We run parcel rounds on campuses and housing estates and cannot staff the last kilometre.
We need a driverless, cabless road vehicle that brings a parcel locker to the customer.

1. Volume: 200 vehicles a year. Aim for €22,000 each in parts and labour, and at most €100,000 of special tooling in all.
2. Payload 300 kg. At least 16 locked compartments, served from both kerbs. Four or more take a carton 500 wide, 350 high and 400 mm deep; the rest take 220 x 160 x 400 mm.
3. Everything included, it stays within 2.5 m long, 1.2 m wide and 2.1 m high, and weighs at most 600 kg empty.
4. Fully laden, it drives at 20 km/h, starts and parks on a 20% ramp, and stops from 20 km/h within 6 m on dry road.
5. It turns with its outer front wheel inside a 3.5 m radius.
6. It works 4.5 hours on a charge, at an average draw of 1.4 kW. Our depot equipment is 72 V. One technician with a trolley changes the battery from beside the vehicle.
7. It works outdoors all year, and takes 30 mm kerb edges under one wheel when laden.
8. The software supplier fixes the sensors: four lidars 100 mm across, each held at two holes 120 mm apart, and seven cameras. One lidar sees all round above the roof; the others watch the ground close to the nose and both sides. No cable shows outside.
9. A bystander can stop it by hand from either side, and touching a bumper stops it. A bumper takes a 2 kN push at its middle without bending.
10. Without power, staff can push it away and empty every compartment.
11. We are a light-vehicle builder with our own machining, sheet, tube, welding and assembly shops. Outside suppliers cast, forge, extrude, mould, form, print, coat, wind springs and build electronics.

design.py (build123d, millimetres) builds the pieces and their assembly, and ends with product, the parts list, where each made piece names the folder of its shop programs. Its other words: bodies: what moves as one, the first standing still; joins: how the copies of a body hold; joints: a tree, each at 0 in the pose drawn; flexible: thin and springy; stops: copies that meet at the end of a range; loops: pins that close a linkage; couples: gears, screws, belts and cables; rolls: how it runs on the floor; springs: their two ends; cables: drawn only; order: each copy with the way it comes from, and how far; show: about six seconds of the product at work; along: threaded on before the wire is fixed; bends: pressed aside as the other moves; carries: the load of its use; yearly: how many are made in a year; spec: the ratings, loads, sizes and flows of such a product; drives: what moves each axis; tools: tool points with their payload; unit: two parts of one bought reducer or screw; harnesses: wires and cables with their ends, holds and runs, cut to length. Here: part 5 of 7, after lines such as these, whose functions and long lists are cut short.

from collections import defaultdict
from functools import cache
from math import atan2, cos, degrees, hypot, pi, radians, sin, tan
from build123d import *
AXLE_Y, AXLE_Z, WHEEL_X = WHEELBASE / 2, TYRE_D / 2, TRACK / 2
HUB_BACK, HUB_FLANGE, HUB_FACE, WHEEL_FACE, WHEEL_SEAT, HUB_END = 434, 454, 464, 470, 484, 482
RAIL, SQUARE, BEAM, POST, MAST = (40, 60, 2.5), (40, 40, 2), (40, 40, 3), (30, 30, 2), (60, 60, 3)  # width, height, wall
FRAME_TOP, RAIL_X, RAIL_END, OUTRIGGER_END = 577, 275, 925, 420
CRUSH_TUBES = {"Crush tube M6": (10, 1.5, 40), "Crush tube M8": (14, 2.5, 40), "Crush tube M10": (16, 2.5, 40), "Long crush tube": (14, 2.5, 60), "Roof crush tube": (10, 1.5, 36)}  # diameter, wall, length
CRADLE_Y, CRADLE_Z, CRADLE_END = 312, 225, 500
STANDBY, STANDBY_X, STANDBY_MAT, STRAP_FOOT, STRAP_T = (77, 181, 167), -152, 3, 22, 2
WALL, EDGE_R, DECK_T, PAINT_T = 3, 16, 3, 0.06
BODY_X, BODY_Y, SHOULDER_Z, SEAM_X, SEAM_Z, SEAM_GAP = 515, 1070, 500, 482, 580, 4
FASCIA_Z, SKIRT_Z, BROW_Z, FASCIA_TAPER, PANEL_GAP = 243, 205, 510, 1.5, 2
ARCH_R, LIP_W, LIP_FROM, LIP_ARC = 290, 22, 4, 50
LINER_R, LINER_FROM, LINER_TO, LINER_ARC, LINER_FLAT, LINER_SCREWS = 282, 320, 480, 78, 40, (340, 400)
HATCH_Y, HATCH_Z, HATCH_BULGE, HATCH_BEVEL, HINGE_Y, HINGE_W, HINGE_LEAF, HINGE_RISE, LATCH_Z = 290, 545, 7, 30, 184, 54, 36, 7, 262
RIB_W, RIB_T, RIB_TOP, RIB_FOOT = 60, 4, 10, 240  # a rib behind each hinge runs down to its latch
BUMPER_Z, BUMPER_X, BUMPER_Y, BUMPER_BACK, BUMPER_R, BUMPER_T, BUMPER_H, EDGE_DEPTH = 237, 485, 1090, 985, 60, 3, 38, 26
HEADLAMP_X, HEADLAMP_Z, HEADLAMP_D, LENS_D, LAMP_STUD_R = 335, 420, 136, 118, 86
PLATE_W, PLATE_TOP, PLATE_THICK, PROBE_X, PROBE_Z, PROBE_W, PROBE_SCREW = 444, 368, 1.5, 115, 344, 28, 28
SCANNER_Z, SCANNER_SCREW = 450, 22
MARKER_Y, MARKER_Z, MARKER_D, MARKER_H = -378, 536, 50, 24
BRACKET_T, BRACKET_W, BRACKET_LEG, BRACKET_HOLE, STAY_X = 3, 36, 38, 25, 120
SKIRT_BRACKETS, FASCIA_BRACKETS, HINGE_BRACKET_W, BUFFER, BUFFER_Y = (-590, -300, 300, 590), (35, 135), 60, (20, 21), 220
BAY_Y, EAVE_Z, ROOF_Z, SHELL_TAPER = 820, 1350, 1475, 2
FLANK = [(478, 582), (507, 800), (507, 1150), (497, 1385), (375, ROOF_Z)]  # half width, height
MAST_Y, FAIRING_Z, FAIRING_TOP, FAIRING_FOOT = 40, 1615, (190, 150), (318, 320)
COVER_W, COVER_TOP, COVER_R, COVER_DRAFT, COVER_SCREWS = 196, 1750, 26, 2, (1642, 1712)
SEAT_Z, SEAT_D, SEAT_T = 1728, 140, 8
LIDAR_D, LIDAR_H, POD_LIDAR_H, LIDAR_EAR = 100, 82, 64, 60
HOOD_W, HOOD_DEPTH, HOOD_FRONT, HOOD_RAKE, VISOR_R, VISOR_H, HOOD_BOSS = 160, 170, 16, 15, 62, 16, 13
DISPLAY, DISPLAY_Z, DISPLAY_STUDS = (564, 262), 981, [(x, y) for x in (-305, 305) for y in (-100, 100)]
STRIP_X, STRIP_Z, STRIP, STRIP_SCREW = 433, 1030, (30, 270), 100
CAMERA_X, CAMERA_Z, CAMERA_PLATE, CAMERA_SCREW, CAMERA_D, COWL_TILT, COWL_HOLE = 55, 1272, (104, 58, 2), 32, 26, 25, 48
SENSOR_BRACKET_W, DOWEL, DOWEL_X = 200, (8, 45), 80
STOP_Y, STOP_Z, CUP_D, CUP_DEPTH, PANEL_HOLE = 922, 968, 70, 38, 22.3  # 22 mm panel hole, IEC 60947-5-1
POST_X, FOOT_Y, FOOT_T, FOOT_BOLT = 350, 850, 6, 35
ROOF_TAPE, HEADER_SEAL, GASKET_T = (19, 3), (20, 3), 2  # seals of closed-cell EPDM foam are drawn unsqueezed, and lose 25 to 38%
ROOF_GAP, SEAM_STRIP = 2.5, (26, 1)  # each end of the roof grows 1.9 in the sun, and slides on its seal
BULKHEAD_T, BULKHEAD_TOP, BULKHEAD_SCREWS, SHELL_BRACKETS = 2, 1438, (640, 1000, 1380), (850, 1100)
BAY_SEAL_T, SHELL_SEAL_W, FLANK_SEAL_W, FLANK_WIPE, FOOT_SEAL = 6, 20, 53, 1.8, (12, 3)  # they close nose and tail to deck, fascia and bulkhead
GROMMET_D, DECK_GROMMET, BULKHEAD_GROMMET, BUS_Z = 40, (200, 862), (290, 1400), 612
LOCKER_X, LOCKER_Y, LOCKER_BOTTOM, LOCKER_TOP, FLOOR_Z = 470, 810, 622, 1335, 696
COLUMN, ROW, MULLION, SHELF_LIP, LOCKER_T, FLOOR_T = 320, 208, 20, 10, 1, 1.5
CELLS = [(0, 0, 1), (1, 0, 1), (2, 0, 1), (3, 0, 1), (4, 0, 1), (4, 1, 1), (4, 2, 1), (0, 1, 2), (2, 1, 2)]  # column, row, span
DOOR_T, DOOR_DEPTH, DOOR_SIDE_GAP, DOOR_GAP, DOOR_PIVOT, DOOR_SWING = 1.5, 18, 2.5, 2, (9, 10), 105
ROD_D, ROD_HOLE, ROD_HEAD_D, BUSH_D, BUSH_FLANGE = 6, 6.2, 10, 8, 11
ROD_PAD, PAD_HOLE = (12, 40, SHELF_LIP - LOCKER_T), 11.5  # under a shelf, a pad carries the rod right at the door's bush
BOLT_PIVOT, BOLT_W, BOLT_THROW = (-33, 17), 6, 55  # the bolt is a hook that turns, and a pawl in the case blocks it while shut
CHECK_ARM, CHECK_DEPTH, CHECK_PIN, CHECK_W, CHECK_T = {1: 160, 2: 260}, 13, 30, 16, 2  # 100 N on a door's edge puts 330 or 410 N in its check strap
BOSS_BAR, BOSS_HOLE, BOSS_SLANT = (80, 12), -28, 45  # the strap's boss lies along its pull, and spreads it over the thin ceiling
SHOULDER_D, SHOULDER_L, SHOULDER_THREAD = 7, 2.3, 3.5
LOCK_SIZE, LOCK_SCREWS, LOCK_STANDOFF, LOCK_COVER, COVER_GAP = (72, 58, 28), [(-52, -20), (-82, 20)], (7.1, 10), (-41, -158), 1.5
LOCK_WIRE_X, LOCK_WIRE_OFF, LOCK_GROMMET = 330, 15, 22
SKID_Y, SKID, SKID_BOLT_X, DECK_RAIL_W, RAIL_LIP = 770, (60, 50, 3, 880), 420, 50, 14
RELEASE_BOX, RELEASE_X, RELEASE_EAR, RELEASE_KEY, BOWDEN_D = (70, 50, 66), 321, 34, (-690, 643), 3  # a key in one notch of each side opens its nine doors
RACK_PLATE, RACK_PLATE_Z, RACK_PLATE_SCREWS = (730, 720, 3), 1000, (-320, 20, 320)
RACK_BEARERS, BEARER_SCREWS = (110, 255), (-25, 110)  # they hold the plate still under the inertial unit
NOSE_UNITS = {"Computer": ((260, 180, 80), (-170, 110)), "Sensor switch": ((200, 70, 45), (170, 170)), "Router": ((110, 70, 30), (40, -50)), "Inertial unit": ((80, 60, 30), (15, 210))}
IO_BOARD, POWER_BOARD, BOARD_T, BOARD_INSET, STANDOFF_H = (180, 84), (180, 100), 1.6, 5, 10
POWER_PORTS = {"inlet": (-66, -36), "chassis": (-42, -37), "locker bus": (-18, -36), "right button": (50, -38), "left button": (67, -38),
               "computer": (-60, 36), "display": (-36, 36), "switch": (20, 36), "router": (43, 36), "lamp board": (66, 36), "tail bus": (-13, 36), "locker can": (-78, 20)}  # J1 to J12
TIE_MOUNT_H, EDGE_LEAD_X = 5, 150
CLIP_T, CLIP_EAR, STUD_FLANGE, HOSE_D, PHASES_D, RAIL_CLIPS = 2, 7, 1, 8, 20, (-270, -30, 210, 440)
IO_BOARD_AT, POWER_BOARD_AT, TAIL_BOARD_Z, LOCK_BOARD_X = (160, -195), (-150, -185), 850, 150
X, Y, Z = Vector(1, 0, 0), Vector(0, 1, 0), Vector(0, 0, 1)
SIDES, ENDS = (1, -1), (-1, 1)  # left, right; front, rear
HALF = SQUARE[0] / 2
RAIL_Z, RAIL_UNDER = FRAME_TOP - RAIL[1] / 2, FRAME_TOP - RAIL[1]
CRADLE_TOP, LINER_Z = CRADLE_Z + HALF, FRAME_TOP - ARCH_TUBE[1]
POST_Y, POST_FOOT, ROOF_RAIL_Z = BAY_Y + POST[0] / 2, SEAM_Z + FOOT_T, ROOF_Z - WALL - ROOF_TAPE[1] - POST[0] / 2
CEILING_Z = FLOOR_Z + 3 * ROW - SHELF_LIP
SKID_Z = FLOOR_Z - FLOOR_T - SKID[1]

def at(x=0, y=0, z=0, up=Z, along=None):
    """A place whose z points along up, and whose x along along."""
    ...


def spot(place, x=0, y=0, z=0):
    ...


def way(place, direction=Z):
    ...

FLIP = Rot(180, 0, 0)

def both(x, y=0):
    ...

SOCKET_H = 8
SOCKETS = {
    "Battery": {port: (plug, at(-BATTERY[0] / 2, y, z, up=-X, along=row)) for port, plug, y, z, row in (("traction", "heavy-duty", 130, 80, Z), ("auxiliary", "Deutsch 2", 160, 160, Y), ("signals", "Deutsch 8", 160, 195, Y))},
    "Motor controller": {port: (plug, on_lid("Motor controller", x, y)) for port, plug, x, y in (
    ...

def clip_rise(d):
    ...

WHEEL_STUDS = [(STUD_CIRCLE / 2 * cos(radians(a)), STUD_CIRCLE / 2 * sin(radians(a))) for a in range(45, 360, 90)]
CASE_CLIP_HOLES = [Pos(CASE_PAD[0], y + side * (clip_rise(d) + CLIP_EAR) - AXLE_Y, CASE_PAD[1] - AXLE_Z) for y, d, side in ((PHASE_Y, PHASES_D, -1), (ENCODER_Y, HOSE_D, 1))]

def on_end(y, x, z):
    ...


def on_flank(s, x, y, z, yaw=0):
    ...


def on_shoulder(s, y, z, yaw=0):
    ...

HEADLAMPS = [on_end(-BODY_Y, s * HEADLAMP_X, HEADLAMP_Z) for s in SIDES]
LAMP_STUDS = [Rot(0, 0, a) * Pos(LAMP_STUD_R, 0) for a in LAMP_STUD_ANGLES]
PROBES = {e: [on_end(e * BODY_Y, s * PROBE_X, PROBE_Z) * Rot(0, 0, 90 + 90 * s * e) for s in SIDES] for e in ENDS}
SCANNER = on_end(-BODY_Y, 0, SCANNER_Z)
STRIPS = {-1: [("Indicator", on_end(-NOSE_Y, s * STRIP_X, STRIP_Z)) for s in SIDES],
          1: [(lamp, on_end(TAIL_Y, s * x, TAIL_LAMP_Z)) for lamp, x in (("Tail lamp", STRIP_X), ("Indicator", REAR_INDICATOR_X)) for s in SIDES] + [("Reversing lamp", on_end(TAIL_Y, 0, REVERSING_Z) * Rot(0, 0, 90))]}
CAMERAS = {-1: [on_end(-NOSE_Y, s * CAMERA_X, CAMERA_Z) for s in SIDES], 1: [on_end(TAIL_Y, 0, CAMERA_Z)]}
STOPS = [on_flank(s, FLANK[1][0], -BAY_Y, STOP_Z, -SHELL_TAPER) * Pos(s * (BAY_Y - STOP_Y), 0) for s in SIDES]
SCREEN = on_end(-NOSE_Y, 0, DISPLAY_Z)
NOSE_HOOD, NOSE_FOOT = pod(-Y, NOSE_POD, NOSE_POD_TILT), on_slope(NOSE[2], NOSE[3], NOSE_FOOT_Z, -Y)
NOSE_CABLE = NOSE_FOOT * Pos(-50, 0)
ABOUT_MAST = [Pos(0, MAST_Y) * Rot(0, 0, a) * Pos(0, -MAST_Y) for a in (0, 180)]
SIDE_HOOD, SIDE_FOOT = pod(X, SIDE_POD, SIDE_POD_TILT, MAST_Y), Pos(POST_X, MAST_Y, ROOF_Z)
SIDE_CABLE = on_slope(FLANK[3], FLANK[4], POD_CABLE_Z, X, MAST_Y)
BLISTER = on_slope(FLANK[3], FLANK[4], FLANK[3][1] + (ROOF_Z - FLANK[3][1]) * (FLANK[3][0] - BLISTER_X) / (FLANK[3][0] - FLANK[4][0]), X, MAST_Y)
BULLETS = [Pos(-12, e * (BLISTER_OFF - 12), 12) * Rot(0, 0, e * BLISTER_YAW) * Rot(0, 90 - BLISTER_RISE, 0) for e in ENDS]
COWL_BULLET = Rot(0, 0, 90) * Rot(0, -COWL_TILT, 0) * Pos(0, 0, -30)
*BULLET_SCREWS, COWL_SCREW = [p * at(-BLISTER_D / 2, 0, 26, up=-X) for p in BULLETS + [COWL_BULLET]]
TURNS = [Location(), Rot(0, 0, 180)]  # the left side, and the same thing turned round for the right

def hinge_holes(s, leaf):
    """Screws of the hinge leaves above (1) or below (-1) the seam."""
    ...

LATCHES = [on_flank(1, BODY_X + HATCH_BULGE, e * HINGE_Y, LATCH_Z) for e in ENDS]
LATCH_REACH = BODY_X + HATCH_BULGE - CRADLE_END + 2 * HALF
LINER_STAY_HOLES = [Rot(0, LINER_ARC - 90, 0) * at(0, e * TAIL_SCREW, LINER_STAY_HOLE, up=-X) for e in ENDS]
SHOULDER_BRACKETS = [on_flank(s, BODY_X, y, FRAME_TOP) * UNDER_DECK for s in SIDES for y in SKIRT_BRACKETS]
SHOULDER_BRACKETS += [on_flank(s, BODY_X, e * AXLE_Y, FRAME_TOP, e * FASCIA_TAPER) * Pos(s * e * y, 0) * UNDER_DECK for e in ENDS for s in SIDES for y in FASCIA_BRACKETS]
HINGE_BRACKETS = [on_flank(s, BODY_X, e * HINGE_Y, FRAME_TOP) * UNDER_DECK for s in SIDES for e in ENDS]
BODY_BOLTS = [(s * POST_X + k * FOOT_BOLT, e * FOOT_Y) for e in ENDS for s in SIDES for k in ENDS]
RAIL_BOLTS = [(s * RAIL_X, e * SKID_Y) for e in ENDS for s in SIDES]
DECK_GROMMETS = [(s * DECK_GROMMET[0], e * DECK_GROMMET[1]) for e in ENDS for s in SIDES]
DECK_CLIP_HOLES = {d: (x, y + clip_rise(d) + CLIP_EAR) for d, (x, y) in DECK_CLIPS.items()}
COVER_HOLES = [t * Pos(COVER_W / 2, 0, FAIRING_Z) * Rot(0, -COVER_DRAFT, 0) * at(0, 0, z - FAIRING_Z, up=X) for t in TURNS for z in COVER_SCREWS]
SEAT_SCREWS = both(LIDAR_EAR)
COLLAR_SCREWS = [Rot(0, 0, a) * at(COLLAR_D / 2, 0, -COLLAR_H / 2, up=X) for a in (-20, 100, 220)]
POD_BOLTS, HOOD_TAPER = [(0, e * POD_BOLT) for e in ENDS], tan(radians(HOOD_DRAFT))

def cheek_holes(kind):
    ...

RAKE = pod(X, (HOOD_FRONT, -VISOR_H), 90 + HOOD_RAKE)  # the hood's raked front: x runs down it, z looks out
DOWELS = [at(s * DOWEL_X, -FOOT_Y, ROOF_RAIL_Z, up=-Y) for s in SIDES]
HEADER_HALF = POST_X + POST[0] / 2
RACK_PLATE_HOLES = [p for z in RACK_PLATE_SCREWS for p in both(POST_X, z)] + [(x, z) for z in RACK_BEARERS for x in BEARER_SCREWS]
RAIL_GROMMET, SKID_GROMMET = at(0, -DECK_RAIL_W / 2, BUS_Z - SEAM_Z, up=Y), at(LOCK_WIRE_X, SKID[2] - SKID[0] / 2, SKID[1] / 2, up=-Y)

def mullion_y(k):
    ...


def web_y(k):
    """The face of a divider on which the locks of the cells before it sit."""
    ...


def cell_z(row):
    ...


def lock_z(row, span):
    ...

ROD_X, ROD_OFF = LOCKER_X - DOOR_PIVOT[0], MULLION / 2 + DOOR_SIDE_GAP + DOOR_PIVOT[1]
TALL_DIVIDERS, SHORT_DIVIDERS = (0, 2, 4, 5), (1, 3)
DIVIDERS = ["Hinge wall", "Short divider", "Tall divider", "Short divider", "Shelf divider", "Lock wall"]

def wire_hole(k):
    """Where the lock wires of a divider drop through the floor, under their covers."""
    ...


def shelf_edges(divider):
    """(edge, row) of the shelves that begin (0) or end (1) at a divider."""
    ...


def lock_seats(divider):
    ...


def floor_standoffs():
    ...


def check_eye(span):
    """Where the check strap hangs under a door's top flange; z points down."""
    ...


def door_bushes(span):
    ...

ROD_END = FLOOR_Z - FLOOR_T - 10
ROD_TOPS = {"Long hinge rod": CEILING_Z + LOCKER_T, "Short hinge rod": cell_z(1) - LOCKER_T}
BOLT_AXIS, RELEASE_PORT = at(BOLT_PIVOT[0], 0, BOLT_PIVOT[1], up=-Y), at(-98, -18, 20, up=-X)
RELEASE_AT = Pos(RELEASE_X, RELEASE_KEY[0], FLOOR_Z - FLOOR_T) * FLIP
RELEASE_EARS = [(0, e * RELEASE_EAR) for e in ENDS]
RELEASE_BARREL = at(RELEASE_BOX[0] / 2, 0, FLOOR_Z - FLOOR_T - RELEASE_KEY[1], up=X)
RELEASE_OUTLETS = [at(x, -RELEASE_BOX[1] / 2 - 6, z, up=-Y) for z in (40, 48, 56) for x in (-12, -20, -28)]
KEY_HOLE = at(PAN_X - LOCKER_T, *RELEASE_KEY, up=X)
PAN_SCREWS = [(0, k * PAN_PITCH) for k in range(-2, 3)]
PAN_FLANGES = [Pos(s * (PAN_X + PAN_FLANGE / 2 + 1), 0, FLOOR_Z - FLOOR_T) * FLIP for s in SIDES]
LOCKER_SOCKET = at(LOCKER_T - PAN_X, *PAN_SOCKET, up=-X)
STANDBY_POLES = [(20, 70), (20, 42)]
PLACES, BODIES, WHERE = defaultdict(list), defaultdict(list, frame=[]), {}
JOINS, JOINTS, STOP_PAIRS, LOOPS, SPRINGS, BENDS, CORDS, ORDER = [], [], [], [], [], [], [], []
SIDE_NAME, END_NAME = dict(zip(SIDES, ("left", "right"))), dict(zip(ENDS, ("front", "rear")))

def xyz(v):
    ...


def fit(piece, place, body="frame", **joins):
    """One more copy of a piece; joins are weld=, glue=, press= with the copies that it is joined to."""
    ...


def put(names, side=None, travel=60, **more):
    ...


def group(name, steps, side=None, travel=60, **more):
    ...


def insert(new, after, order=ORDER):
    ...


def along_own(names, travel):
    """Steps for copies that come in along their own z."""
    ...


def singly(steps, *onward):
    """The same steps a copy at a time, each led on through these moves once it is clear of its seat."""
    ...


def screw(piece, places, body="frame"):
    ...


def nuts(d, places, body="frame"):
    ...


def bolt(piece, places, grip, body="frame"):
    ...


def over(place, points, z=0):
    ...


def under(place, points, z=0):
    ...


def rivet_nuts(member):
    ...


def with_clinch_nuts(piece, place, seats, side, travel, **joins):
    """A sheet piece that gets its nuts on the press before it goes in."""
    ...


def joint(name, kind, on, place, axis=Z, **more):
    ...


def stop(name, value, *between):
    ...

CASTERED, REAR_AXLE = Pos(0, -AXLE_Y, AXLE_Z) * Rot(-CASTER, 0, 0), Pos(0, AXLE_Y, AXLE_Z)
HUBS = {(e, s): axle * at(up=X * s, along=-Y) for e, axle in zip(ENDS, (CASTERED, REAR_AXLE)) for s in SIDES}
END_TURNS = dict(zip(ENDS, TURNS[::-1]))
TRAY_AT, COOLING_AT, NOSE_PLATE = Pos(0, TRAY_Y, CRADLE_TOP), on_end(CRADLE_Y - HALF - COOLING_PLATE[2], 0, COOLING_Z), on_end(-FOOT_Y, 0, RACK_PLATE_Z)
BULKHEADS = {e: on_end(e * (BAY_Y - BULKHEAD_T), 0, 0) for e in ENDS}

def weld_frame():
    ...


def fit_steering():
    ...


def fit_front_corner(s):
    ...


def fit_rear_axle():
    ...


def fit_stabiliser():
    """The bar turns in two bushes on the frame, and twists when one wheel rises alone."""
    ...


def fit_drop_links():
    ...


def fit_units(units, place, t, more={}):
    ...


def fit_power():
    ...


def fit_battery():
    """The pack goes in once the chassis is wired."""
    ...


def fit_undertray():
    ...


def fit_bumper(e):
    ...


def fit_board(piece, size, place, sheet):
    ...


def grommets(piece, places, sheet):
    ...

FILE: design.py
def fit_skeleton():
    deck = fit("Deck", Pos(0, 0, FRAME_TOP))
    steps = group("deck", put(deck) + grommets("Deck grommet", over(Location(), DECK_GROMMETS, FRAME_TOP), deck), Z)
    headers = [fit("Header" if e > 0 else "Front header", at(-HEADER_HALF, e * POST_Y, ROOF_RAIL_Z, up=X, along=-Z)) for e in ENDS]
    rails = [fit("Roof rail", at(s * POST_X, -BAY_Y, ROOF_RAIL_Z, up=Y), weld=headers) for s in SIDES]
    bearers = [fit("Mast bearer", at(POST[0] / 2 - POST_X, MAST_Y + e * (MAST[0] + POST[0]) / 2, ROOF_RAIL_Z, up=X), weld=rails) for e in ENDS]
    mast = fit("Mast post", Pos(0, MAST_Y, ROOF_RAIL_Z - POST[0] / 2), weld=bearers)
    cage = put(headers[0]) + put(rails, Y) + put(headers[1], Y) + put(bearers, Z) + put(mast, Z) + put(fit("Lidar seat", Pos(0, MAST_Y, SEAT_Z - SEAT_T), weld=mast), Z)
    cage += put([fit("Roof crush tube", p, weld=rail) for turn, rail in zip(ABOUT_MAST, rails) for p in over(turn * SIDE_FOOT, POD_BOLTS, -CRUSH_TUBES["Roof crush tube"][2] / 2)], Z)
    for e, header in zip(ENDS, headers):
        for s in SIDES:
            post = fit("Body post", at(s * POST_X, e * POST_Y, POST_FOOT, along=X * -e), weld=header)
            cage += put(post, -Z) + put(fit("Body foot", Pos(s * POST_X, e * FOOT_Y, SEAM_Z), weld=post), -Z)
            cage += put(fit("Header end", at(s * HEADER_HALF, e * POST_Y, ROOF_RAIL_Z, up=X * s), weld=header), X * s, 10)
    cage += put([fit("Rack bearer", at(POST[0] / 2 - POST_X, -POST_Y, RACK_PLATE_Z + z, up=X, along=-Z), weld=["Body post-1", "Body post-2"]) for z in RACK_BEARERS], -Y)
    cage += along_own([fit("Dowel", p * Pos(0, 0, -POST[0]), press=headers[0]) for p in DOWELS], DOWEL[1]) + rivet_nuts("Rack bearer")
    steps += group("skeleton", cage + rivet_nuts("Body post"), Z) + singly(bolt("Bolt M10x65", over(Location(), BODY_BOLTS, POST_FOOT), FOOT_T + DECK_T + 2 * HALF))
    inner = put(fit("Electronics plate", NOSE_PLATE)) + fit_board("IO board", IO_BOARD, NOSE_PLATE * Pos(*IO_BOARD_AT) * TURNS[1], "Electronics plate-1")
    inner += fit_board("Power board", POWER_BOARD, NOSE_PLATE * Pos(*POWER_BOARD_AT), "Electronics plate-1") + fit_units(NOSE_UNITS, NOSE_PLATE, RACK_PLATE[2])
    steps += group("electronics", inner, -Y) + screw("Button screw M5x16", over(NOSE_PLATE, RACK_PLATE_HOLES, RACK_PLATE[2]))
    for e, place in BULKHEADS.items():
        wall = fit(f"{END_NAME[e].title()} bulkhead", place)
        inner = put(wall) + grommets("Bulkhead grommet", over(place, both(*BULKHEAD_GROMMET) + [(0, BUS_Z)]), wall)
        inner += fit_board("IO board", IO_BOARD, place * Pos(0, TAIL_BOARD_Z), wall) if e > 0 else []
        inner += put([fit("Flank seal", place * Pos(0, 0, BULKHEAD_T + BAY_SEAL_T / 2) * Rot(0, a, 0), glue=wall) for a in (0, 180)], Y * e, 20)
        steps += put(fit("Foot seal", Pos(0, e * (BAY_Y - FOOT_SEAL[0] / 2), SEAM_Z), glue=deck), Y * -e, 20)
        steps += group(f"{END_NAME[e]} bulkhead", inner, Y * -e, 40) + screw("Button screw M5x16", under(place, [p for z in BULKHEAD_SCREWS for p in both(POST_X, z)]))
        rail = fit("Deck rail", END_TURNS[e] * Pos(0, SKID_Y, SEAM_Z))
        steps += group(f"{END_NAME[e]} deck rail", put(rail) + grommets("Deck grommet", [WHERE[rail] * RAIL_GROMMET], rail), Z)
    steps += bolt("Cap screw M8x80", over(Location(), RAIL_BOLTS, SEAM_Z + BRACKET_T), BRACKET_T + DECK_T + RAIL[1])
    liners = [Pos(0, e * AXLE_Y, LINER_Z) * t for e in ENDS for t in TURNS]
    for place in liners:
        steps += put(fit("Arch liner", place), way(place, X), 200)
    steps += singly(screw("Button screw M5x16", [q for p in liners for q in under(p, [(x, 0) for x in LINER_SCREWS], -WALL)]))
    return steps + along_own([fit("Flange screw, locking patch", p * q * Pos(0, 0, WALL)) for p in PLACES["Liner stay"] for q in LINER_STAY_HOLES], 12)


def fit_pod_bracket(kind, foot):
    return with_clinch_nuts(f"{kind} pod bracket", foot, [p * Pos(0, 0, -BRACKET_T) * FLIP for p in cheek_holes(kind)], way(foot), 60)


def fit_bullets(holder, place, bullets, screws):
    steps = put(holder) + along_own([fit("Heat-set insert", place * p * Pos(0, 0, -0.5), press=holder) for p in screws], 10)  # melted in
    return steps + along_own([fit("Bullet camera", place * p) for p in bullets], 50) + along_own([fit("Set screw, locking patch", place * p) for p in screws], 10)


def fit_pod(kind, place, foot, name):
    seat = place * Pos(0, 0, -HOOD_BOSS) * at(up=-Z, along=-Y)
    shell = fit(f"{kind} hood", place)
    steps = put(shell) + along_own([fit(f"{kind} bezel", place * RAKE, glue=shell)], 20)
    steps += put(fit("Pod lidar", seat), path=[xyz(way(place, Z * -13)), xyz(way(place, X * -75)), xyz(way(place, Z * -200))]) + screw("Tapping screw", over(seat, SEAT_SCREWS, 5))
    return group(name, steps, way(place), 150) + screw("Button screw M5x10", [foot * p * Pos(0, 0, WALL + PAINT_T) for p in cheek_holes(kind)])

def fit_roof():
    mast, rail_top = Pos(0, MAST_Y), ROOF_RAIL_Z + POST[0] / 2
    steps = put([fit("Satellite antenna", mast * Pos(-e * 170, e * (MAST[0] + POST[0]) / 2, rail_top), glue=f"Mast bearer-{k + 1}") for k, e in enumerate(ENDS)], Z)
    tapes = [fit("Roof tape", Pos(s * POST_X, 0, rail_top), glue=f"Roof rail-{k + 1}") for k, s in enumerate(SIDES)]
    strips = [fit("Seam strip", Pos(0, e * (BAY_Y - ROOF_GAP / 2)), glue=header) for e, header in zip(ENDS, ("Front header-1", "Header-1"))]
    steps += put(tapes + strips, Z) + put([fit("Header seal", WHERE[strip], glue=strip) for strip in strips], Z)
    roof = fit("Roof", Location(), glue=tapes)
    lidar = mast * Pos(0, 0, SEAT_Z + WALL)
    steps += group("roof", put(roof) + grommets("Pod grommet", [turn * SIDE_CABLE * Pos(0, 0, -WALL) for turn in ABOUT_MAST], roof), Z, 400)
    steps += with_clinch_nuts("Mast saddle", mast, [p * Pos(0, 0, -2 * WALL) * FLIP for p in COVER_HOLES], Z, 120)
    steps += put(fit("Mast lidar", lidar), Z) + screw("Cap screw M5x16", over(lidar, SEAT_SCREWS, 5))
    cover = fit("Mast cover", mast)
    steps += group("mast cover", put(cover) + along_own([fit("Lidar seal", mast * Pos(0, 0, COVER_TOP - WALL) * FLIP, glue=cover)], 150), Z, 220)
    steps += screw("Button screw M5x10", [mast * p * Pos(0, 0, PAINT_T) for p in COVER_HOLES])
    top = lidar * Pos(0, 0, LIDAR_H)
    cap = fit("Mast cap", top)
    steps += group("mast cap", put(cap) + put(fit("Cap collar", top, weld=cap), -Z), Z) + screw("Button screw M4x12", [top * p for p in COLLAR_SCREWS])
    for s, turn in zip(SIDES, ABOUT_MAST):
        foot = turn * SIDE_FOOT
        steps += fit_pod_bracket("Side", foot) + screw("Cap screw M6x50", over(foot, POD_BOLTS, BRACKET_T))
        steps += singly(nuts(6, under(foot, POD_BOLTS, -CRUSH_TUBES["Roof crush tube"][2])), Z * -150)
        cameras = fit_bullets(fit("Camera blister", turn * BLISTER, glue=roof), turn * BLISTER, BULLETS, BULLET_SCREWS)
        steps += group(f"{SIDE_NAME[s]} cameras", cameras, X * s, 100) + fit_pod("Side", turn * SIDE_HOOD, foot, f"{SIDE_NAME[s]} pod")
    return steps


def bracket_screws(brackets, t, piece="Button screw M5x10"):
    return screw(piece, [p * Pos(BRACKET_HOLE, 0, -t) * FLIP for p in brackets])


def bond(piece, places, panel):
    """Brackets whose tabs are bonded inside a panel."""
    return [step for p in places for step in with_clinch_nuts(piece, p, [Pos(BRACKET_HOLE, 0, BRACKET_T)], way(p, X), 30, glue=panel)]


def arch_lip(e, s, toward, panel):
    place = on_flank(s, BODY_X, e * AXLE_Y, AXLE_Z, e * FASCIA_TAPER * (toward == e)) * Pos(0, 0, -WALL - LIP_W / 2) * Rot(0, 0, LIP_FROM if s * toward > 0 else 180 - LIP_FROM - LIP_ARC)
    return put(fit("Arch lip", place, glue=panel), X * -s, 30)


def on_studs(piece, place, points, panel):
    studs = [place * (p if isinstance(p, Location) else Pos(*p)) * Pos(0, 0, -WALL) * FLIP for p in points]
    return along_own([fit("Bonding stud", p, glue=panel) for p in studs], 20) + put(fit(piece, place), way(place, -Z), 40) + nuts(5, [p * Pos(0, 0, 3.5) for p in studs])


def fit_fascia(e):
    panel = fit(f"{END_NAME[e].title()} fascia", Location())
    top = [p for p in SHOULDER_BRACKETS if e * p.position.Y > AXLE_Y]
    stays = [at(s * STAY_X, e * (BODY_Y - WALL), BUMPER_Z, along=Y * -e) for s in SIDES]
    steps = put(panel) + bond("Shoulder bracket", top, panel) + bond("Stay bracket", stays, panel) + arch_lip(e, 1, e, panel) + arch_lip(e, -1, e, panel)
    steps += put(fit("Number plate", on_end(e * BODY_Y, 0, (PLATE_TOP + FASCIA_Z) / 2), glue=panel), Y * e)
    for p in PROBES[e]:
        probe = fit("Ultrasonic probe", p)
        steps += put(probe, Y * -e, 30) + put(fit("Probe bezel", p * Pos(0, 0, PLATE_THICK), press=probe), Y * e, 20)  # it grips by moulded barbs
        steps += screw("Button screw M4x12", [p * Pos(PROBE_SCREW, 0, PLATE_THICK)])
    if e < 0:
        steps += put(fit("Low scanner", SCANNER), -Y) + screw("Button screw M4x8", under(SCANNER, both(SCANNER_SCREW), -WALL))
        for p in HEADLAMPS:
            steps += on_studs("Headlamp", p, LAMP_STUDS, panel)
    else:
        steps += put([fit("Reflector", on_end(BODY_Y, s * HEADLAMP_X, HEADLAMP_Z), glue=panel) for s in SIDES], Y, 20)
    return group(f"{END_NAME[e]} fascia", steps, Y * e, 500) + singly(bracket_screws(top, DECK_T)) + bracket_screws(stays, BUMPER_T)


def fit_skirt(s):
    side, turn, out = SIDE_NAME[s], TURNS[s < 0], X * s
    panel, body = fit(f"{side.title()} skirt", turn), f"{side} hatch"
    top = [p for p in SHOULDER_BRACKETS if abs(p.position.Y) < AXLE_Y and s * p.position.X > 0]
    stays = [at(s * (BODY_X - WALL), e * CRADLE_Y, CRADLE_TOP, along=-out) for e in ENDS]
    marker, hinges = on_shoulder(s, MARKER_Y, MARKER_Z), [on_shoulder(s, e * HINGE_Y, HATCH_Z) for e in ENDS]
    backing = [p for p in HINGE_BRACKETS if s * p.position.X > 0]
    buffers = [fit("Hatch buffer", at(s * CRADLE_END, e * BUFFER_Y, CRADLE_Z, up=out), glue=f"Sill-{1 + (s < 0)}") for e in ENDS]
    steps = put(panel) + bond("Shoulder bracket", top, panel) + bond("Hinge bracket", backing, panel) + bond("Stay bracket", stays, panel) + arch_lip(-1, s, 1, panel) + arch_lip(1, s, -1, panel)
    steps += put(fit("Marker lamp", marker), way(marker), 30) + along_own([fit("Marker nut", marker * Pos(0, 0, -WALL) * FLIP)], 20)
    joint(body, "hinge", "frame", hinges[0] * Pos(0, 0, HINGE_RISE), -X, range=[0, 110], after={})  # the open stop is inside the hinges
    hinge = JOINTS[-1]
    hatch = fit("Hatch", turn, body)
    stop(body, 0, hatch, buffers[0])
    inner, cams = put(hatch) + put([fit("Hatch rib", turn * Pos(0, e * HINGE_Y), body, glue=hatch) for e in ENDS], -out), []
    for k, p in enumerate(turn * p for p in LATCHES):
        cam = f"{body} latch {k + 1}"
        hinge["after"][cam] = 90
        joint(cam, "hinge", body, p)  # stops and a detent inside the latch hold it at 0 and 90
        inner += put([fit("Latch body", p, body), fit("Latch spindle", p, cam)], out, 80) + along_own([fit("Latch nut", p * Pos(0, 0, -WALL - RIB_T) * FLIP, body)], 70)
        cams += singly(put(fit("Latch cam", p, cam), -out, 8) + screw("Bolt M6x10", [p * Pos(0, 0, -LATCH_REACH - 4) * FLIP], cam), Y * (-p.position.Y / 10), Z * -90)
    steps += group(body, inner, out, 100)
    for p in hinges:
        hinge["holds_by"] = [fit("Hinge fixed leaf", p), fit("Hinge moving leaf", p, body)]
        steps += put(hinge["holds_by"], way(p), 20)
    steps += screw("Button screw M5x12", [p * Pos(0, 0, -WALL - BRACKET_T) * FLIP for p in hinge_holes(s, 1)]) + screw("Button screw M5x12", [p * Pos(0, 0, -WALL - RIB_T) * FLIP for p in hinge_holes(s, -1)], body)
    return put(buffers, out) + group(f"{side} skirt", steps, out, 150) + bracket_screws(top + backing, DECK_T) + bracket_screws(stays, 2 * HALF, "Cap screw M5x50") + cams


def fit_shell(e):
    name = "nose" if e < 0 else "tail"
    panel = fit(f"{name.title()} shell", Location())
    brackets = [at(s * (FLANK[1][0] - WALL), e * BAY_Y, z, up=Y * e, along=X * -s) for s in SIDES for z in SHELL_BRACKETS]
    steps = put(panel) + bond("Shell bracket", brackets, panel)
    for lamp, p in STRIPS[e]:
        steps += put(fit(lamp, p), Y * e, 20) + screw("Button screw M4x8", under(p, [(0, k * STRIP_SCREW) for k in ENDS], -WALL))
    eye, backing = CAMERAS[e][-1], BRACKET_T * (e < 0)
    steps += put(fit("Sensor bracket", Location(), glue=panel), Y - Z, 30) if backing else []
    steps += put(fit("Camera", eye * Pos(0, 0, -backing)), Y * -e, 30) + put(fit("Camera plate", eye), Y * e, 30)
    steps += screw("Button screw M4x16" if backing else "Button screw M4x12", over(eye, both(CAMERA_SCREW), CAMERA_PLATE[2]))
    if e < 0:
        cowl = CAMERAS[e][0]
        steps += group("road camera", fit_bullets(fit("Camera cowl", cowl), cowl, [COWL_BULLET], [COWL_SCREW]), way(cowl * COWL_BULLET), 50)
        steps += bolt("Button screw M4x16", over(cowl, both(CAMERA_SCREW), CAMERA_PLATE[2]), CAMERA_PLATE[2] + WALL + backing)
        steps += put(fit("Display gasket", SCREEN * Pos(0, 0, -WALL - GASKET_T), glue=panel), Y, 20) + on_studs("Display", SCREEN, DISPLAY_STUDS, panel)
        for s, p in zip(SIDES, STOPS):
            seat, button = p * Pos(0, 0, -CUP_DEPTH), f"{SIDE_NAME[s]} stop button"
            pair = [fit("Stop button body", seat), fit("Stop button head", seat, button)]
            inner = put(fit("Button cup", p, glue=panel)) + put(pair, way(p)) + put(fit("Stop button nut", seat), way(p, -Z), 20) + put(fit("Stop button contacts", seat), way(p, -Z), 20)
            steps += group(button, inner, way(p, -Z), 20)
            joint(button, "slide", "frame", seat, -Z, range=[0, 5], holds_by=pair)
            stop(button, 5, *pair)
        steps += grommets("Pod grommet", [NOSE_CABLE * Pos(0, 0, -WALL)], panel)
        steps += fit_pod_bracket("Nose", NOSE_FOOT) + bolt("Button screw M6x20", over(NOSE_FOOT, POD_BOLTS, BRACKET_T), BRACKET_T + WALL + backing)
        steps += fit_pod("Nose", NOSE_HOOD, NOSE_FOOT, "nose pod")
    seal = put(fit(f"{name.title()} seal", END_TURNS[e] * Pos(0, 0, SEAM_Z), glue="Deck-1"), Y * e, 350)
    return seal + group(name, steps, Y * e, 350) + bracket_screws(brackets, BULKHEAD_T)


def fit_wheel(e, s):
    body, place = f"{SIDE_NAME[s]} {END_NAME[e]} wheel", HUBS[e, s] * Pos(0, 0, WHEEL_X)
    # The tyre comes mounted, with its valve
    return put([fit("Wheel", place, body), fit("Tyre", place, body), fit("Wheel cap", place, body)], X * s, 200) + along_own([fit("Wheel nut", p, body) for p in over(HUBS[e, s], WHEEL_STUDS, WHEEL_SEAT)], 40)


LOCKS, WEBS = {}, {}


def fit_divider(s, k, *to):
    """A divider gets the standoffs for its locks on the press. Its inner edge is stitch-welded, 35 in every 100, to the middle wall, which carries it."""
    web = WEBS[s, k] = fit(DIVIDERS[k], TURNS[s < 0] * Pos(0, web_y(k), FLOOR_Z), weld=["Locker floor-1", "Middle wall-1", *to])
    standoffs = [fit("Blind standoff", p, press=web) for seat in lock_seats(k) for p in over(WHERE[web] * seat, LOCK_SCREWS, -LOCKER_T)]
    return put(web) + put(standoffs, Y * s, 15) * bool(standoffs)


def weld_cells(s):
    """The dividers and shelves of one side go together tongue by tongue, from the hinge wall on."""
    turn, steps = TURNS[s < 0], fit_divider(s, 0)
    for k, end in zip(TALL_DIVIDERS, TALL_DIVIDERS[1:]):
        shelves = [fit("Wide shelf" if end - k > 1 else "Narrow shelf", turn * Pos(0, web_y(k), cell_z(row)), weld=["Middle wall-1", WEBS[s, k]]) for edge, row in shelf_edges(k) if not edge]
        steps += put(shelves, Y * s, 25)
        if end - k > 1:
            steps += group(f"{SIDE_NAME[s]} divider {k + 1}", fit_divider(s, k + 1, *shelves), -Z, 15)
        steps += group(f"{SIDE_NAME[s]} divider {end}", fit_divider(s, end, *shelves), Y * s, 25)
    return group(f"{SIDE_NAME[s]} cells", steps, X * s, 20)


def weld_locker():
    floor = fit("Locker floor", Location())
    steps = put(floor) + put([fit("Blind standoff", p * Pos(0, 0, -FLOOR_T), press=floor) for p in floor_standoffs()], Z, 15)
    for e in ENDS:
        place = END_TURNS[e] * Pos(0, SKID_Y, SKID_Z)
        skid = fit("Locker skid", place, weld=floor)
        inner = put(skid) + put([fit("Weld nut", p, weld=skid) for p in over(place, both(SKID_BOLT_X), SKID[2])], Z)
        steps += group(f"{END_NAME[e]} skid", inner + along_own([fit("Skid end", place * at(s * SKID[3] / 2, 0, SKID[1] / 2, up=X * s), weld=skid) for s in SIDES], 10), -Z)
    wall = fit("Middle wall", at(-LOCKER_T / 2, 0, FLOOR_Z, up=X), weld=floor)
    steps += group("cells", put(wall) + weld_cells(1) + weld_cells(-1), Z, 20)
    steps += put(fit("Locker top", Pos(0, 0, CEILING_Z), weld=[wall, *(WEBS[s, k] for s in SIDES for k in TALL_DIVIDERS)]), Z)
    rubber = grommets("Floor grommet", [p for turn in TURNS for p in over(turn, [wire_hole(k) for k in range(1, 6)], FLOOR_Z - FLOOR_T)], floor)
    for piece, grommet, seat in (("Locker skid", "Skid grommet", SKID_GROMMET), *((f"{kind} shelf", "Shelf grommet", Pos(LOCK_WIRE_X, span * COLUMN - LOCK_WIRE_OFF, -LOCKER_T)) for kind, span in (("Wide", 2), ("Narrow", 1)))):
        rubber += [step for k, p in enumerate(PLACES[piece], 1) for step in grommets(grommet, [p * seat], f"{piece}-{k}")]
    return steps + singly(rubber)


def cell_kind(row, span):
    return "Large" if span > 1 else "Top" if row == 2 else "Small"


def release_cable(turn, outlet, web, port):
    """A Bowden cable that follows a lock's wires: along the pan, up through the grommets, and under the covers."""
    start, (x, y) = RELEASE_AT * outlet, wire_hole(web)
    y, z = y - 5, SKID_Z + SKID[1] / 2 - 5
    route = [(start.position, Y), (Vector(start.position.X, y - 120, start.position.Z), Y), (Vector(x, y - 40, z), Y), (Vector(x, y, FLOOR_Z), Z), (Vector(x, y, port.position.Z - 42), Z)]
    through = [["frame", xyz(spot(turn, *p)), xyz(way(turn, heading))] for p, heading in route]
    return {"d": BOWDEN_D, "finish": "black plastic", "through": [*through, ["frame", xyz(port.position), xyz(way(port, -Z))]]}


def fit_locks():
    steps, covers = [], []
    for s, turn in zip(SIDES, TURNS):
        steps += fit_board("IO board", IO_BOARD, turn * at(LOCK_BOARD_X, 0, FLOOR_Z, up=-Z, along=Y), "Locker floor-1")
        box, release = turn * RELEASE_AT, f"{SIDE_NAME[s]} key release"
        pair = [fit("Release box", box), fit("Release barrel", box * RELEASE_BARREL, release)]
        steps += put(pair, -Z, 80) + screw("Button screw M4x8", over(box, RELEASE_EARS, LOCK_STANDOFF[1] + 0.5))
        joint(release, "hinge", "frame", box * RELEASE_BARREL, holds_by=pair)  # its tumblers hold it, and its stops are inside
        for n, (k, row, span) in enumerate(CELLS):
            place, name = turn * at(LOCKER_X, web_y(k + span), lock_z(row, span), up=-Y), f"{SIDE_NAME[s]} lock {n + 1}"
            LOCKS[s, n] = lock, tongue = fit("Lock", place), fit("Lock bolt", place, name)
            steps += put([lock, tongue], way(place), 30)
            covers += singly(along_own([fit("Large lock cover" if span > 1 else "Small lock cover", place)], 40), way(place, X * 200)) + along_own([fit("Security screw, locking patch", p) for p in over(place, LOCK_SCREWS, LOCK_SIZE[2] + LOCKER_T)], 26)
            joint(name, "hinge", "frame", place * BOLT_AXIS, range=[0, BOLT_THROW])
            CORDS.append(release_cable(turn, RELEASE_OUTLETS[n], k + span, place * RELEASE_PORT))
    return steps + covers


def fit_door(s, n):
    (k, row, span), name = CELLS[n], f"{SIDE_NAME[s]} door {n + 1}"
    pivot = TURNS[s < 0] * Pos(ROD_X, mullion_y(k) + ROD_OFF, cell_z(row))
    place = pivot * at(DOOR_PIVOT[0], -DOOR_PIVOT[1], DOOR_GAP, up=X)
    eye = place * check_eye(span) * Pos(0, 0, SHOULDER_THREAD - DOOR_T)
    post = eye * Pos(CHECK_PIN, 0)
    ceiling = "Locker top-1" if row + span == 3 else f"Wide shelf-{k // 2 + 2 - s}" if k < 4 else f"Narrow shelf-{row + 2 - s}"
    bosses = along_own([fit("Low strap boss" if row + span == 3 else "High strap boss", post * Rot(0, 0, BOSS_SLANT) * Pos(-BOSS_HOLE, 0), weld=ceiling)], 20)
    if row + span < 3:
        bosses += put(fit("Rod pad", pivot * Pos(0, -PAD_HOLE, ROW - LOCKER_T), weld=[ceiling, WEBS[s, k]]), path=[xyz(Z * -20), xyz(Y * s * 40), xyz(X * s * 60)])
    pan = fit("Large door" if span > 1 else "Small door", place, name)
    strap = fit("Long check strap" if span > 1 else "Short check strap", eye * Pos(0, 0, SHOULDER_L - CHECK_T), f"{name} strap")
    inner = put(pan) + put(fit("Strap stud", place * check_eye(span) * Pos(0, 0, -DOOR_T), name, press=pan), Z, 12) + along_own([fit("Door bush", place * p, name, press=pan) for p in door_bushes(span)], 5)
    inner += along_own([fit("Strap washer", place * check_eye(span), name)], 10) + along_own([strap], 10) + along_own([fit("Shoulder nut, thread lock", eye, name)], 10)
    seal, pin_ = fit(f"{cell_kind(row, span)} door seal", place, glue=[WEBS[s, k], WEBS[s, k + span]]), fit("Shoulder screw, locking patch", post)
    BENDS.append([seal, pan])
    joint(name, "hinge", "frame", pivot, -Z, range=[0, DOOR_SWING], after={name.replace("door", "lock"): BOLT_THROW})
    joint(f"{name} strap", "hinge", name, eye)
    LOOPS.append({"between": [f"{name} strap", "frame"], "type": "slot", "at": xyz(post.position), "axis": xyz(Z), "along": xyz(way(eye, X))})
    stop(name, 0, pan, LOCKS[s, n][0])
    stop(name, DOOR_SWING, strap, pin_)
    steps = put(seal, X * s, 20) + group(name, inner, X * s, 300, aside={LOCKS[s, n][1]: [0, -s * 4, 0]})
    held_off = dict.fromkeys(BODIES[name] + [strap], xyz(way(eye, X * -100)))  # until its rod is in, the door slides out along the strap's slot
    return bosses, steps + put(pin_, path=[xyz(Z * -40), xyz(X * s * 50)], aside=held_off)


def fit_locker():
    carcass, steps = weld_locker(), fit_locks()
    for s, turn in zip(SIDES, TURNS):
        for size, rod, columns in ((1, "Short hinge rod", SHORT_DIVIDERS), (2, "Long hinge rod", TALL_DIVIDERS[:3])):
            for n in (n for n, cell in enumerate(CELLS) if cell[2] == size):
                welded, hung = fit_door(s, n)
                insert(welded, "Locker top-1", carcass)
                steps += hung
            feet = [(ROD_X, mullion_y(k) + ROD_OFF) for k in columns]
            steps += put([fit(rod, p) for p in over(turn, feet, ROD_TOPS[rod])], Z, ROD_TOPS[rod] - ROD_END + 2) + nuts(ROD_D, under(turn, feet, FLOOR_Z - FLOOR_T))
    pan = put(fit("Locker pan", Location())) + put(fit("Locker socket", LOCKER_SOCKET), X, 20) + along_own([fit("Socket nut", LOCKER_SOCKET * Pos(0, 0, LOCKER_T))], 20)
    pan += grommets("Key plug", [turn * KEY_HOLE for turn in TURNS], "Locker pan-1")
    steps += along_own([fit("Pan gasket", p, glue="Locker floor-1") for p in PAN_FLANGES], 20) + group("locker pan", pan, -Z, 90)
    steps += singly(screw("Button screw M4x6", [p for flange in PAN_FLANGES for p in over(flange, PAN_SCREWS, LOCK_STANDOFF[1] - FLOOR_T + LOCKER_T)]), Z * -80)
    return group("locker", carcass + steps, X, 1050) + screw("Bolt M8x16", under(Location(), [p for e in ENDS for p in both(SKID_BOLT_X, e * SKID_Y)], SKID_Z - BRACKET_T))


ORDER += weld_frame() + fit_steering() + fit_front_corner(1) + fit_front_corner(-1) + fit_stabiliser() + fit_rear_axle() + fit_drop_links() + fit_power()
ORDER += fit_bumper(-1) + fit_bumper(1) + fit_skeleton() + fit_battery() + fit_roof() + fit_fascia(-1) + fit_fascia(1) + fit_skirt(1) + fit_skirt(-1) + fit_undertray() + fit_shell(1) + fit_shell(-1)
ORDER += [step for e in ENDS for s in SIDES for step in fit_wheel(e, s)] + fit_locker()


# ---- Wiring
# 72 V traction: battery, through its 100 A fuse, precharge and contactor, 25 mm2 to the motor controller (60 A), three 16 mm2 phases to the motor; all plugs are sealed.
#   Encoder, thermistor and parking brake of the motor go to the controller in one screened cable. It and the phases cross to the axle in a loop, clipped at both ends.
#   The 72 V side floats. A green-yellow wire bonds the motor to the controller; their screws bond controller, converter and battery case to the frame.
# 72 V auxiliary: battery, 15 A fuse, to the isolating converter (12 A at most). It is live while the master switch's second pole closes WAKE, a dry loop
#   that the pack feeds from its own cells through an isolator: a charged pack starts the vehicle whatever the standby battery holds.
# 12 V: converter (58 A at most), standby battery and jump socket, each behind 60 A, feed the fuse box side by side, on 16 mm2. Only the master switch lies ahead of
#   steering motor (30 A), brake actuator (15 A), chassis controller with side markers and parking brake (7.5 A), and power board in the nose (30 A; it draws 20.5, and its AWG12 silicone wire bears 31 in the loom).
#   If CHARGING drops, the standby carries all, and the chassis controller stops and parks. Only then, under 11.5 V, does STANDBY_OFF open the latching relay
#   in the standby's own leg; converter or jump socket close it again.
# Power board: a self-resetting breaker each for computer, sensor switch, router, display, lamp board, tail bus and locker bus.
# IO boards, with a 2 A resettable fuse in each channel: 1 drives headlamps, indicators, horn and front probes; 2 tail, stop and reversing lamps, rear indicators
#   and rear probes; 3 and 4 nine locks each, and read the door switches.
# Three CAN buses on twisted pairs, with 120 ohms at each end. Drive: steering, brake, chassis controller, battery, motor controller.
#   Body: chassis controller, computer, IO boards 1 and 2. Locker: computer, IO boards 4 and 3, by one plug in the right front notch.
# Lidars and scanner take power (67 W of its 90; 6.7 A in, behind 10 A) and data from the sensor switch, the cameras from the computer, the antennas from the inertial unit.
# The leads of the nose are long enough to be plugged with the shell 300 off.
# Stop loop: two channels through both buttons hold two relays on the power board. By way of the chassis controller's monitor, RUN_A feeds
#   the battery's contactor, RUN_B the drive's enable, and both RELEASE: without it the brake unit stops on all four wheels. PARK drops 2 s later, at rest.
# Contact edges: two channels each to the same monitor. A pressed edge drops ENABLE and RELEASE; from rest the monitor then allows 0.3 m/s away from that edge only.
#   With no power at all, the lever on the parking brake lets the vehicle be pushed.

CUT_LENGTHS = {  # free lengths, stretch by stretch
    "Traction feed": [260, 190], "Motor phases": [180, 445, 130], "Motor signals": [235, 445, 130], "Converter lead": [230, 235, 245, 210, 220], "Standby lead": [190, 220],
    "Chassis loom": [235, 350, 375, 250, 280, 165, 180, 180, 220, 105, 155, 205, 245, 355, 140, 205, 535, 445, 230, 245, 235, 135, 245, 290, 290, 190, 290, 185, 140, 375, 135, 135, 345, 325, 235, 155, 325],
    "Left front brake line": [335, 380], "Right front brake line": [195, 220, 380], "Left rear brake line": [435, 250, 250, 240, 425], "Right rear brake line": [285, 480, 250, 250, 240, 425],
    "Brake fluid feed": [125, 235], "Computer supply": [155], "Locker CAN": [170], "Switch supply": [410], "Router supply": [170], "Lamp board supply": [225], "Computer link": [120],
    "Router link": [155], "Inertial link": [80], "Display supply": [470], "Display link": [495], "Nose lidar lead": [660], "Left front camera lead": [595], "Right front camera lead": [525],
    "Left button lead": [485, 420, 170], "Right button lead": [485, 395],
    "Front lamp loom": [130, 125, 130, 130, 145, 160, 320, 180, 190, 110, 265, 300, 275, 180, 275, 415], "Left indicator lead": [165, 545], "Right indicator lead": [205, 260, 570],
    "Left tail loom": [150, 175, 190, 470, 470], "Left rear probe lead": [265, 265, 255], "Right tail loom": [150, 180, 195, 470, 470], "Right rear probe lead": [265, 265, 255],
    "Reversing lamp lead": [125, 385],
    "Roof loom": [195, 125, 150, 370, 280, 280, 320, 245, 205, 175, 245, 190, 510, 220, 370, 280, 280, 300, 300, 245, 175, 205, 160, 610, 260, 260, 315, 125, 145, 235, 125, 140, 150],
    "Tail bus": [340, 325, 310, 310, 310, 310, 510], "Locker bus": [570, 200, 245], "Locker feed": [470, 270, 185], "Locker link": [310], "Left locks 1": [220, 260, 125, 80],
    "Left locks 2": [250, 325, 105, 80, 105, 80], "Left locks 3": [215, 125, 80], "Left locks 4": [225, 240, 325, 180, 80, 155, 80], "Left locks 5": [360, 360, 215, 215, 165, 80, 150, 80, 135, 80],
    "Right locks 1": [220, 260, 125, 80], "Right locks 2": [250, 325, 105, 80, 105, 80], "Right locks 3": [215, 125, 80], "Right locks 4": [225, 240, 325, 180, 80, 155, 80],
    "Right locks 5": [360, 360, 215, 215, 165, 80, 150, 80, 135, 80],
}
HARNESSES = []
FRAME_DONE, POWER_DONE, CAGE_DONE, BODY_DONE, LOCKER_WELDED = "@frame", "@power plate", "@skeleton", "@rear bulkhead", "Locker top-1"


def tie(on, point, up, along, d, after=None):
    """Bonds a mount to a copy, and gives the hold of a bundle d thick on it."""
    mount = fit("Tie mount", at(*point, up=up, along=along), glue=on)
    insert(put(mount, up, 10), after or on)
    return {"tie": mount, "at": xyz(Vector(point) + up * (TIE_MOUNT_H + d / 2)), "along": xyz(along)}


def frame_tie(*where):
    return tie(*where, after=FRAME_DONE)


def deck_tie(x, y, along, d):
    return tie("Deck-1", (x, y, FRAME_TOP), -Z, along, d)


def plate_tie(x, z, along, d):
    return tie("Electronics plate-1", (x, -FOOT_Y - RACK_PLATE[2], z), -Y, along, d)


def clip(hole, d, fasten, after, onward=(), body="frame"):
    """A P-clip with its ear on this hole, and the hold of its bundle, which runs along the hole's y."""
    place = hole * Pos(-clip_rise(d) - CLIP_EAR, 0)
    name = fit(f"P-clip {d}", place, body)
    insert(singly(along_own([name], 15), *onward) + fasten, after)
    return {"by": name, "at": xyz(spot(place, z=clip_rise(d))), "along": xyz(way(place, Y))}


def frame_clip(on, point, up, ear, d=HOSE_D, onward=()):
    stud = at(*point, up=up, along=ear) * Pos(clip_rise(d) + CLIP_EAR, 0)
    insert(along_own([fit("Weld stud", stud, weld=on)], 15), "Lateral post-1")
    return clip(stud * Pos(0, 0, STUD_FLANGE), d, singly(nuts(5, [stud * Pos(0, 0, STUD_FLANGE + CLIP_T)]), *onward), POWER_DONE, onward)


def rail_clip(s, y):
    hole = at(s * (RAIL_X + HALF), y, RAIL_Z, up=X * s, along=Z)
    return clip(hole, HOSE_D, screw("Button screw M5x16", [hole * Pos(0, 0, CLIP_T)]), POWER_DONE)


def axle_loop(d, hole):
    """The clips under the deck and on the gear case, between which a motor cable follows the axle."""
    above, onward = Pos(*DECK_CLIP_HOLES[d], SEAM_Z), [Z * -70, X * -450]
    fasten = screw("Button screw M5x16", [above]) + singly(nuts(5, [above * Pos(0, 0, -DECK_T - CLIP_T) * FLIP]), *onward)
    return (clip(above * at(0, 0, -DECK_T, up=-Z, along=Y), d, fasten, BODY_DONE, onward),
            clip(hole, d, screw("Button screw M5x10", [hole * Pos(0, 0, CLIP_T)], "rear axle"), BODY_DONE, body="rear axle"))


def lead(copy, place, by="lead", **more):
    """An end at a place on a copy, which it leaves along z."""
    place = WHERE[copy] * place
    return {"on": copy, "by": by, "at": xyz(place.position), "out": xyz(way(place)), "row": xyz(way(place, X)), **more}


def socket(piece, port, **more):
    plug, place = SOCKETS[piece][port]
    return lead(f"{piece}-1", place * Pos(0, 0, SOCKET_H), plug, **({"amps": 120} if plug == "SB50" else {}), **more)  # an SB50 with 16 mm2 contacts is rated 120 A


def rings(copy, places, out):
    studs = {name: WHERE[copy] * p * Pos(0, 0, SOCKET_H) for name, p in places.items()}
    middle = sum((p.position for p in studs.values()), Vector()) / len(studs)
    return {"on": copy, "by": "ring M6", "at": xyz(middle), "out": xyz(out), "row": xyz(way(WHERE[copy])), "pins": {name: xyz(p.position) for name, p in studs.items()}}


def io_plug(board, number):
    return {"board": f"IO board-{board}", "ref": f"J{number}", "keyed": "numbered sleeves"}


def power_plug(port):
    return {"board": "Power board-1", "ref": f"J{list(POWER_PORTS).index(port) + 1}", "keyed": "numbered sleeves"}


def wires(a, b, size, amps, *cores):
    """Single wires from end a to end b; a core is net, pin, pin, colour."""
    return [[net, f"{a}.{p}", f"{b}.{q}", f"{size} {colour}", amps] for net, p, q, colour in cores]


def cable(kind, d, a, b, nets=(), amps=0.1):
    cores = [[net, str(pin), str(pin), colour, amps if pin < 3 else 0.05] for pin, (net, colour) in enumerate(zip(nets, ("red", "black", "yellow", "green", "white", "blue", "brown", "grey")), 1)]
    return {"kind": kind, "d": d, "from": a, "to": b, **({"cores": cores} if cores else {"amps": amps})}


def channel_cable(k, b, cores, amps):
    """From plug Jk of an IO board to a load with two cores, or to a load and sensor with four."""
    made_up = cable(f"{cores}x0.25 cable", 2.6 + 0.35 * cores, f"J{k}", b, [f"12V_{k}", f"OUT{k}", f"IN{k}", "GND"][:cores], amps)
    if b.endswith("probe"):  # IEC 60947-5-2: 0 V on pin 3, the signal on pin 4
        made_up["cores"][2][2], made_up["cores"][3][2] = "4", "3"
    elif b.endswith(("lamp", "indicator")):  # IEC 61076-2-104: a 3-pole M8 has contacts 1, 3 and 4; the return is on 3
        made_up["cores"][1][2] = "3"
    return made_up

def harness(name, after, ends, *runs, cover=None, trunk=None, **conductors):
    """A run lists ends by name, holds, and the points between them. cover goes on every stretch, trunk on those from hold to hold."""
    holds, laid, cuts = {}, [], iter(CUT_LENGTHS.get(name, ()))
    for run in runs:
        marks = [k for k, item in enumerate(run) if isinstance(item, (str, dict))]
        names = {k: run[k] if isinstance(run[k], str) else run[k].get("tie") or run[k]["by"] for k in marks}
        holds |= {names[k]: run[k] for k in marks if isinstance(run[k], dict)}
        for i, k in zip(marks, marks[1:]):
            a, b = names[i], names[k]
            wrap = cover or a in holds and b in holds and trunk
            laid.append({"via": [a, next(cuts, 0), *map(xyz, run[i + 1:k]), b], **({"cover": wrap} if wrap else {})})
    HARNESSES.append({"name": name, "after": after, "ends": ends, "holds": holds, "runs": laid, **conductors})


ETHERNET, COAX, PAIR, BUS = ("Cat5e 2-pair cable", 4.6), ("RG174 coax", 2.8), ("2x0.5 twisted pair cable", 5), ("2x2x0.75 twisted pair cable", 5.6)


def supply(net, a, b):
    return (net, a, b, "red"), ("GND", a + 1, b + 1, "black")


def can(a, p, b, q, bus="DRIVE_CAN"):
    return {"kind": PAIR[0], "d": PAIR[1], "from": a, "to": b, "cores": [[bus + "H", str(p), str(q), "yellow", 0.05], [bus + "L", str(p + 1), str(q + 1), "green", 0.05]]}


def wire_traction():
    def power(piece, port, exit_, **more):
        return socket(piece, port, amps=100, exit=xyz(exit_), keyed="coding pins", **more)

    post = frame_clip("Cradle post-4", (-RAIL_X - HALF, CRADLE_Y, 430), -X, -Z, PHASES_D)
    harness("Traction feed", POWER_DONE, {"battery": power("Battery", "traction", Y, after="Battery-1"), "controller": power("Motor controller", "feed", -X)},
            ["battery", (-410, 220, 335), (-340, 258, 400), post, (-300, 375, 440), "controller"], cover="orange sleeve",
            wires=wires("battery", "controller", "25 mm2 silicone", 60, ("+72V", 1, 1, "orange"), ("0V", 2, 2, "black")))
    deck, case = axle_loop(PHASES_D, REAR_AXLE * CASE_CLIP_HOLES[0] * Rot(0, 0, -90))
    harness("Motor phases", BODY_DONE, {"controller": power("Motor controller", "phases", Z), "motor": lead("Motor stator-1", at(-8, 91, 100, up=-Z), pitch=9)},
            ["controller", (-65, 402, 535), deck, (-215, 418, 525), (-235, 455, 450), (-190, 485, 378), case, "motor"], cover="orange sleeve",
            wires=wires("controller", "motor", "16 mm2 silicone", 60, ("U", 1, 1, "yellow"), ("V", 2, 2, "green"), ("W", 3, 3, "blue")) + wires("controller", "motor", "16 mm2 silicone", 0, ("PE", 4, 4, "green-yellow")))
    deck, case = axle_loop(HOSE_D, REAR_AXLE * CASE_CLIP_HOLES[1] * Rot(0, 0, 90))
    harness("Motor signals", BODY_DONE, {"controller": socket("Motor controller", "encoder"), "motor": lead("Motor stator-1", at(22, 91, 100, up=-Z))},
            ["controller", (-10, 455, 495), (-45, 458, 560), deck, (-205, 468, 535), (-230, 495, 455), (-185, 518, 375), case, "motor"],
            cables=[cable("8x0.5 screened flex cable", 7.6, "controller", "motor", ["BRAKE+", "BRAKE-", "+5V", "SIGNAL_0V", "SIN", "COS", "NTC1", "NTC2"], 3)])


def wire_fuse_box():
    def under_rail(y):
        return frame_tie("Main rail-2", (-RAIL_X, y, RAIL_UNDER), -Z, X, 15)

    ties = [deck_tie(x, y, along, 15) for x, y, along in ((145, 330, Y), (20, 150, (X + Y).normalized()), (-130, -30, (X + Y).normalized()))]
    harness("Converter lead", BODY_DONE, {"converter": socket("Converter", "out"), "fuses": socket("Fuse box", "charge", keyed="red housing")},
            ["converter", (145, 440, 490), (145, 415, 555), *ties, (-205, -118, 520), under_rail(-129), (-410, -129, 502), "fuses"], cover="sleeve",
            wires=wires("converter", "fuses", "16 mm2 silicone", 58, *supply("+12V", 1, 1)))
    poles = {name: Pos(*p, STANDBY[2]) for name, p in zip("+-", STANDBY_POLES)}
    harness("Standby lead", POWER_DONE, {"battery": rings("Standby battery-1", poles, -X), "fuses": socket("Fuse box", "standby", keyed="grey housing")},
            ["battery", (-200, -320, 440), (-222, -285, 485), under_rail(-279), (-410, -266, 502), "fuses"], cover="sleeve",
            wires=wires("battery", "fuses", "16 mm2 silicone", 58, ("+12V", "+", 1, "red"), ("GND", "-", 2, "black")))
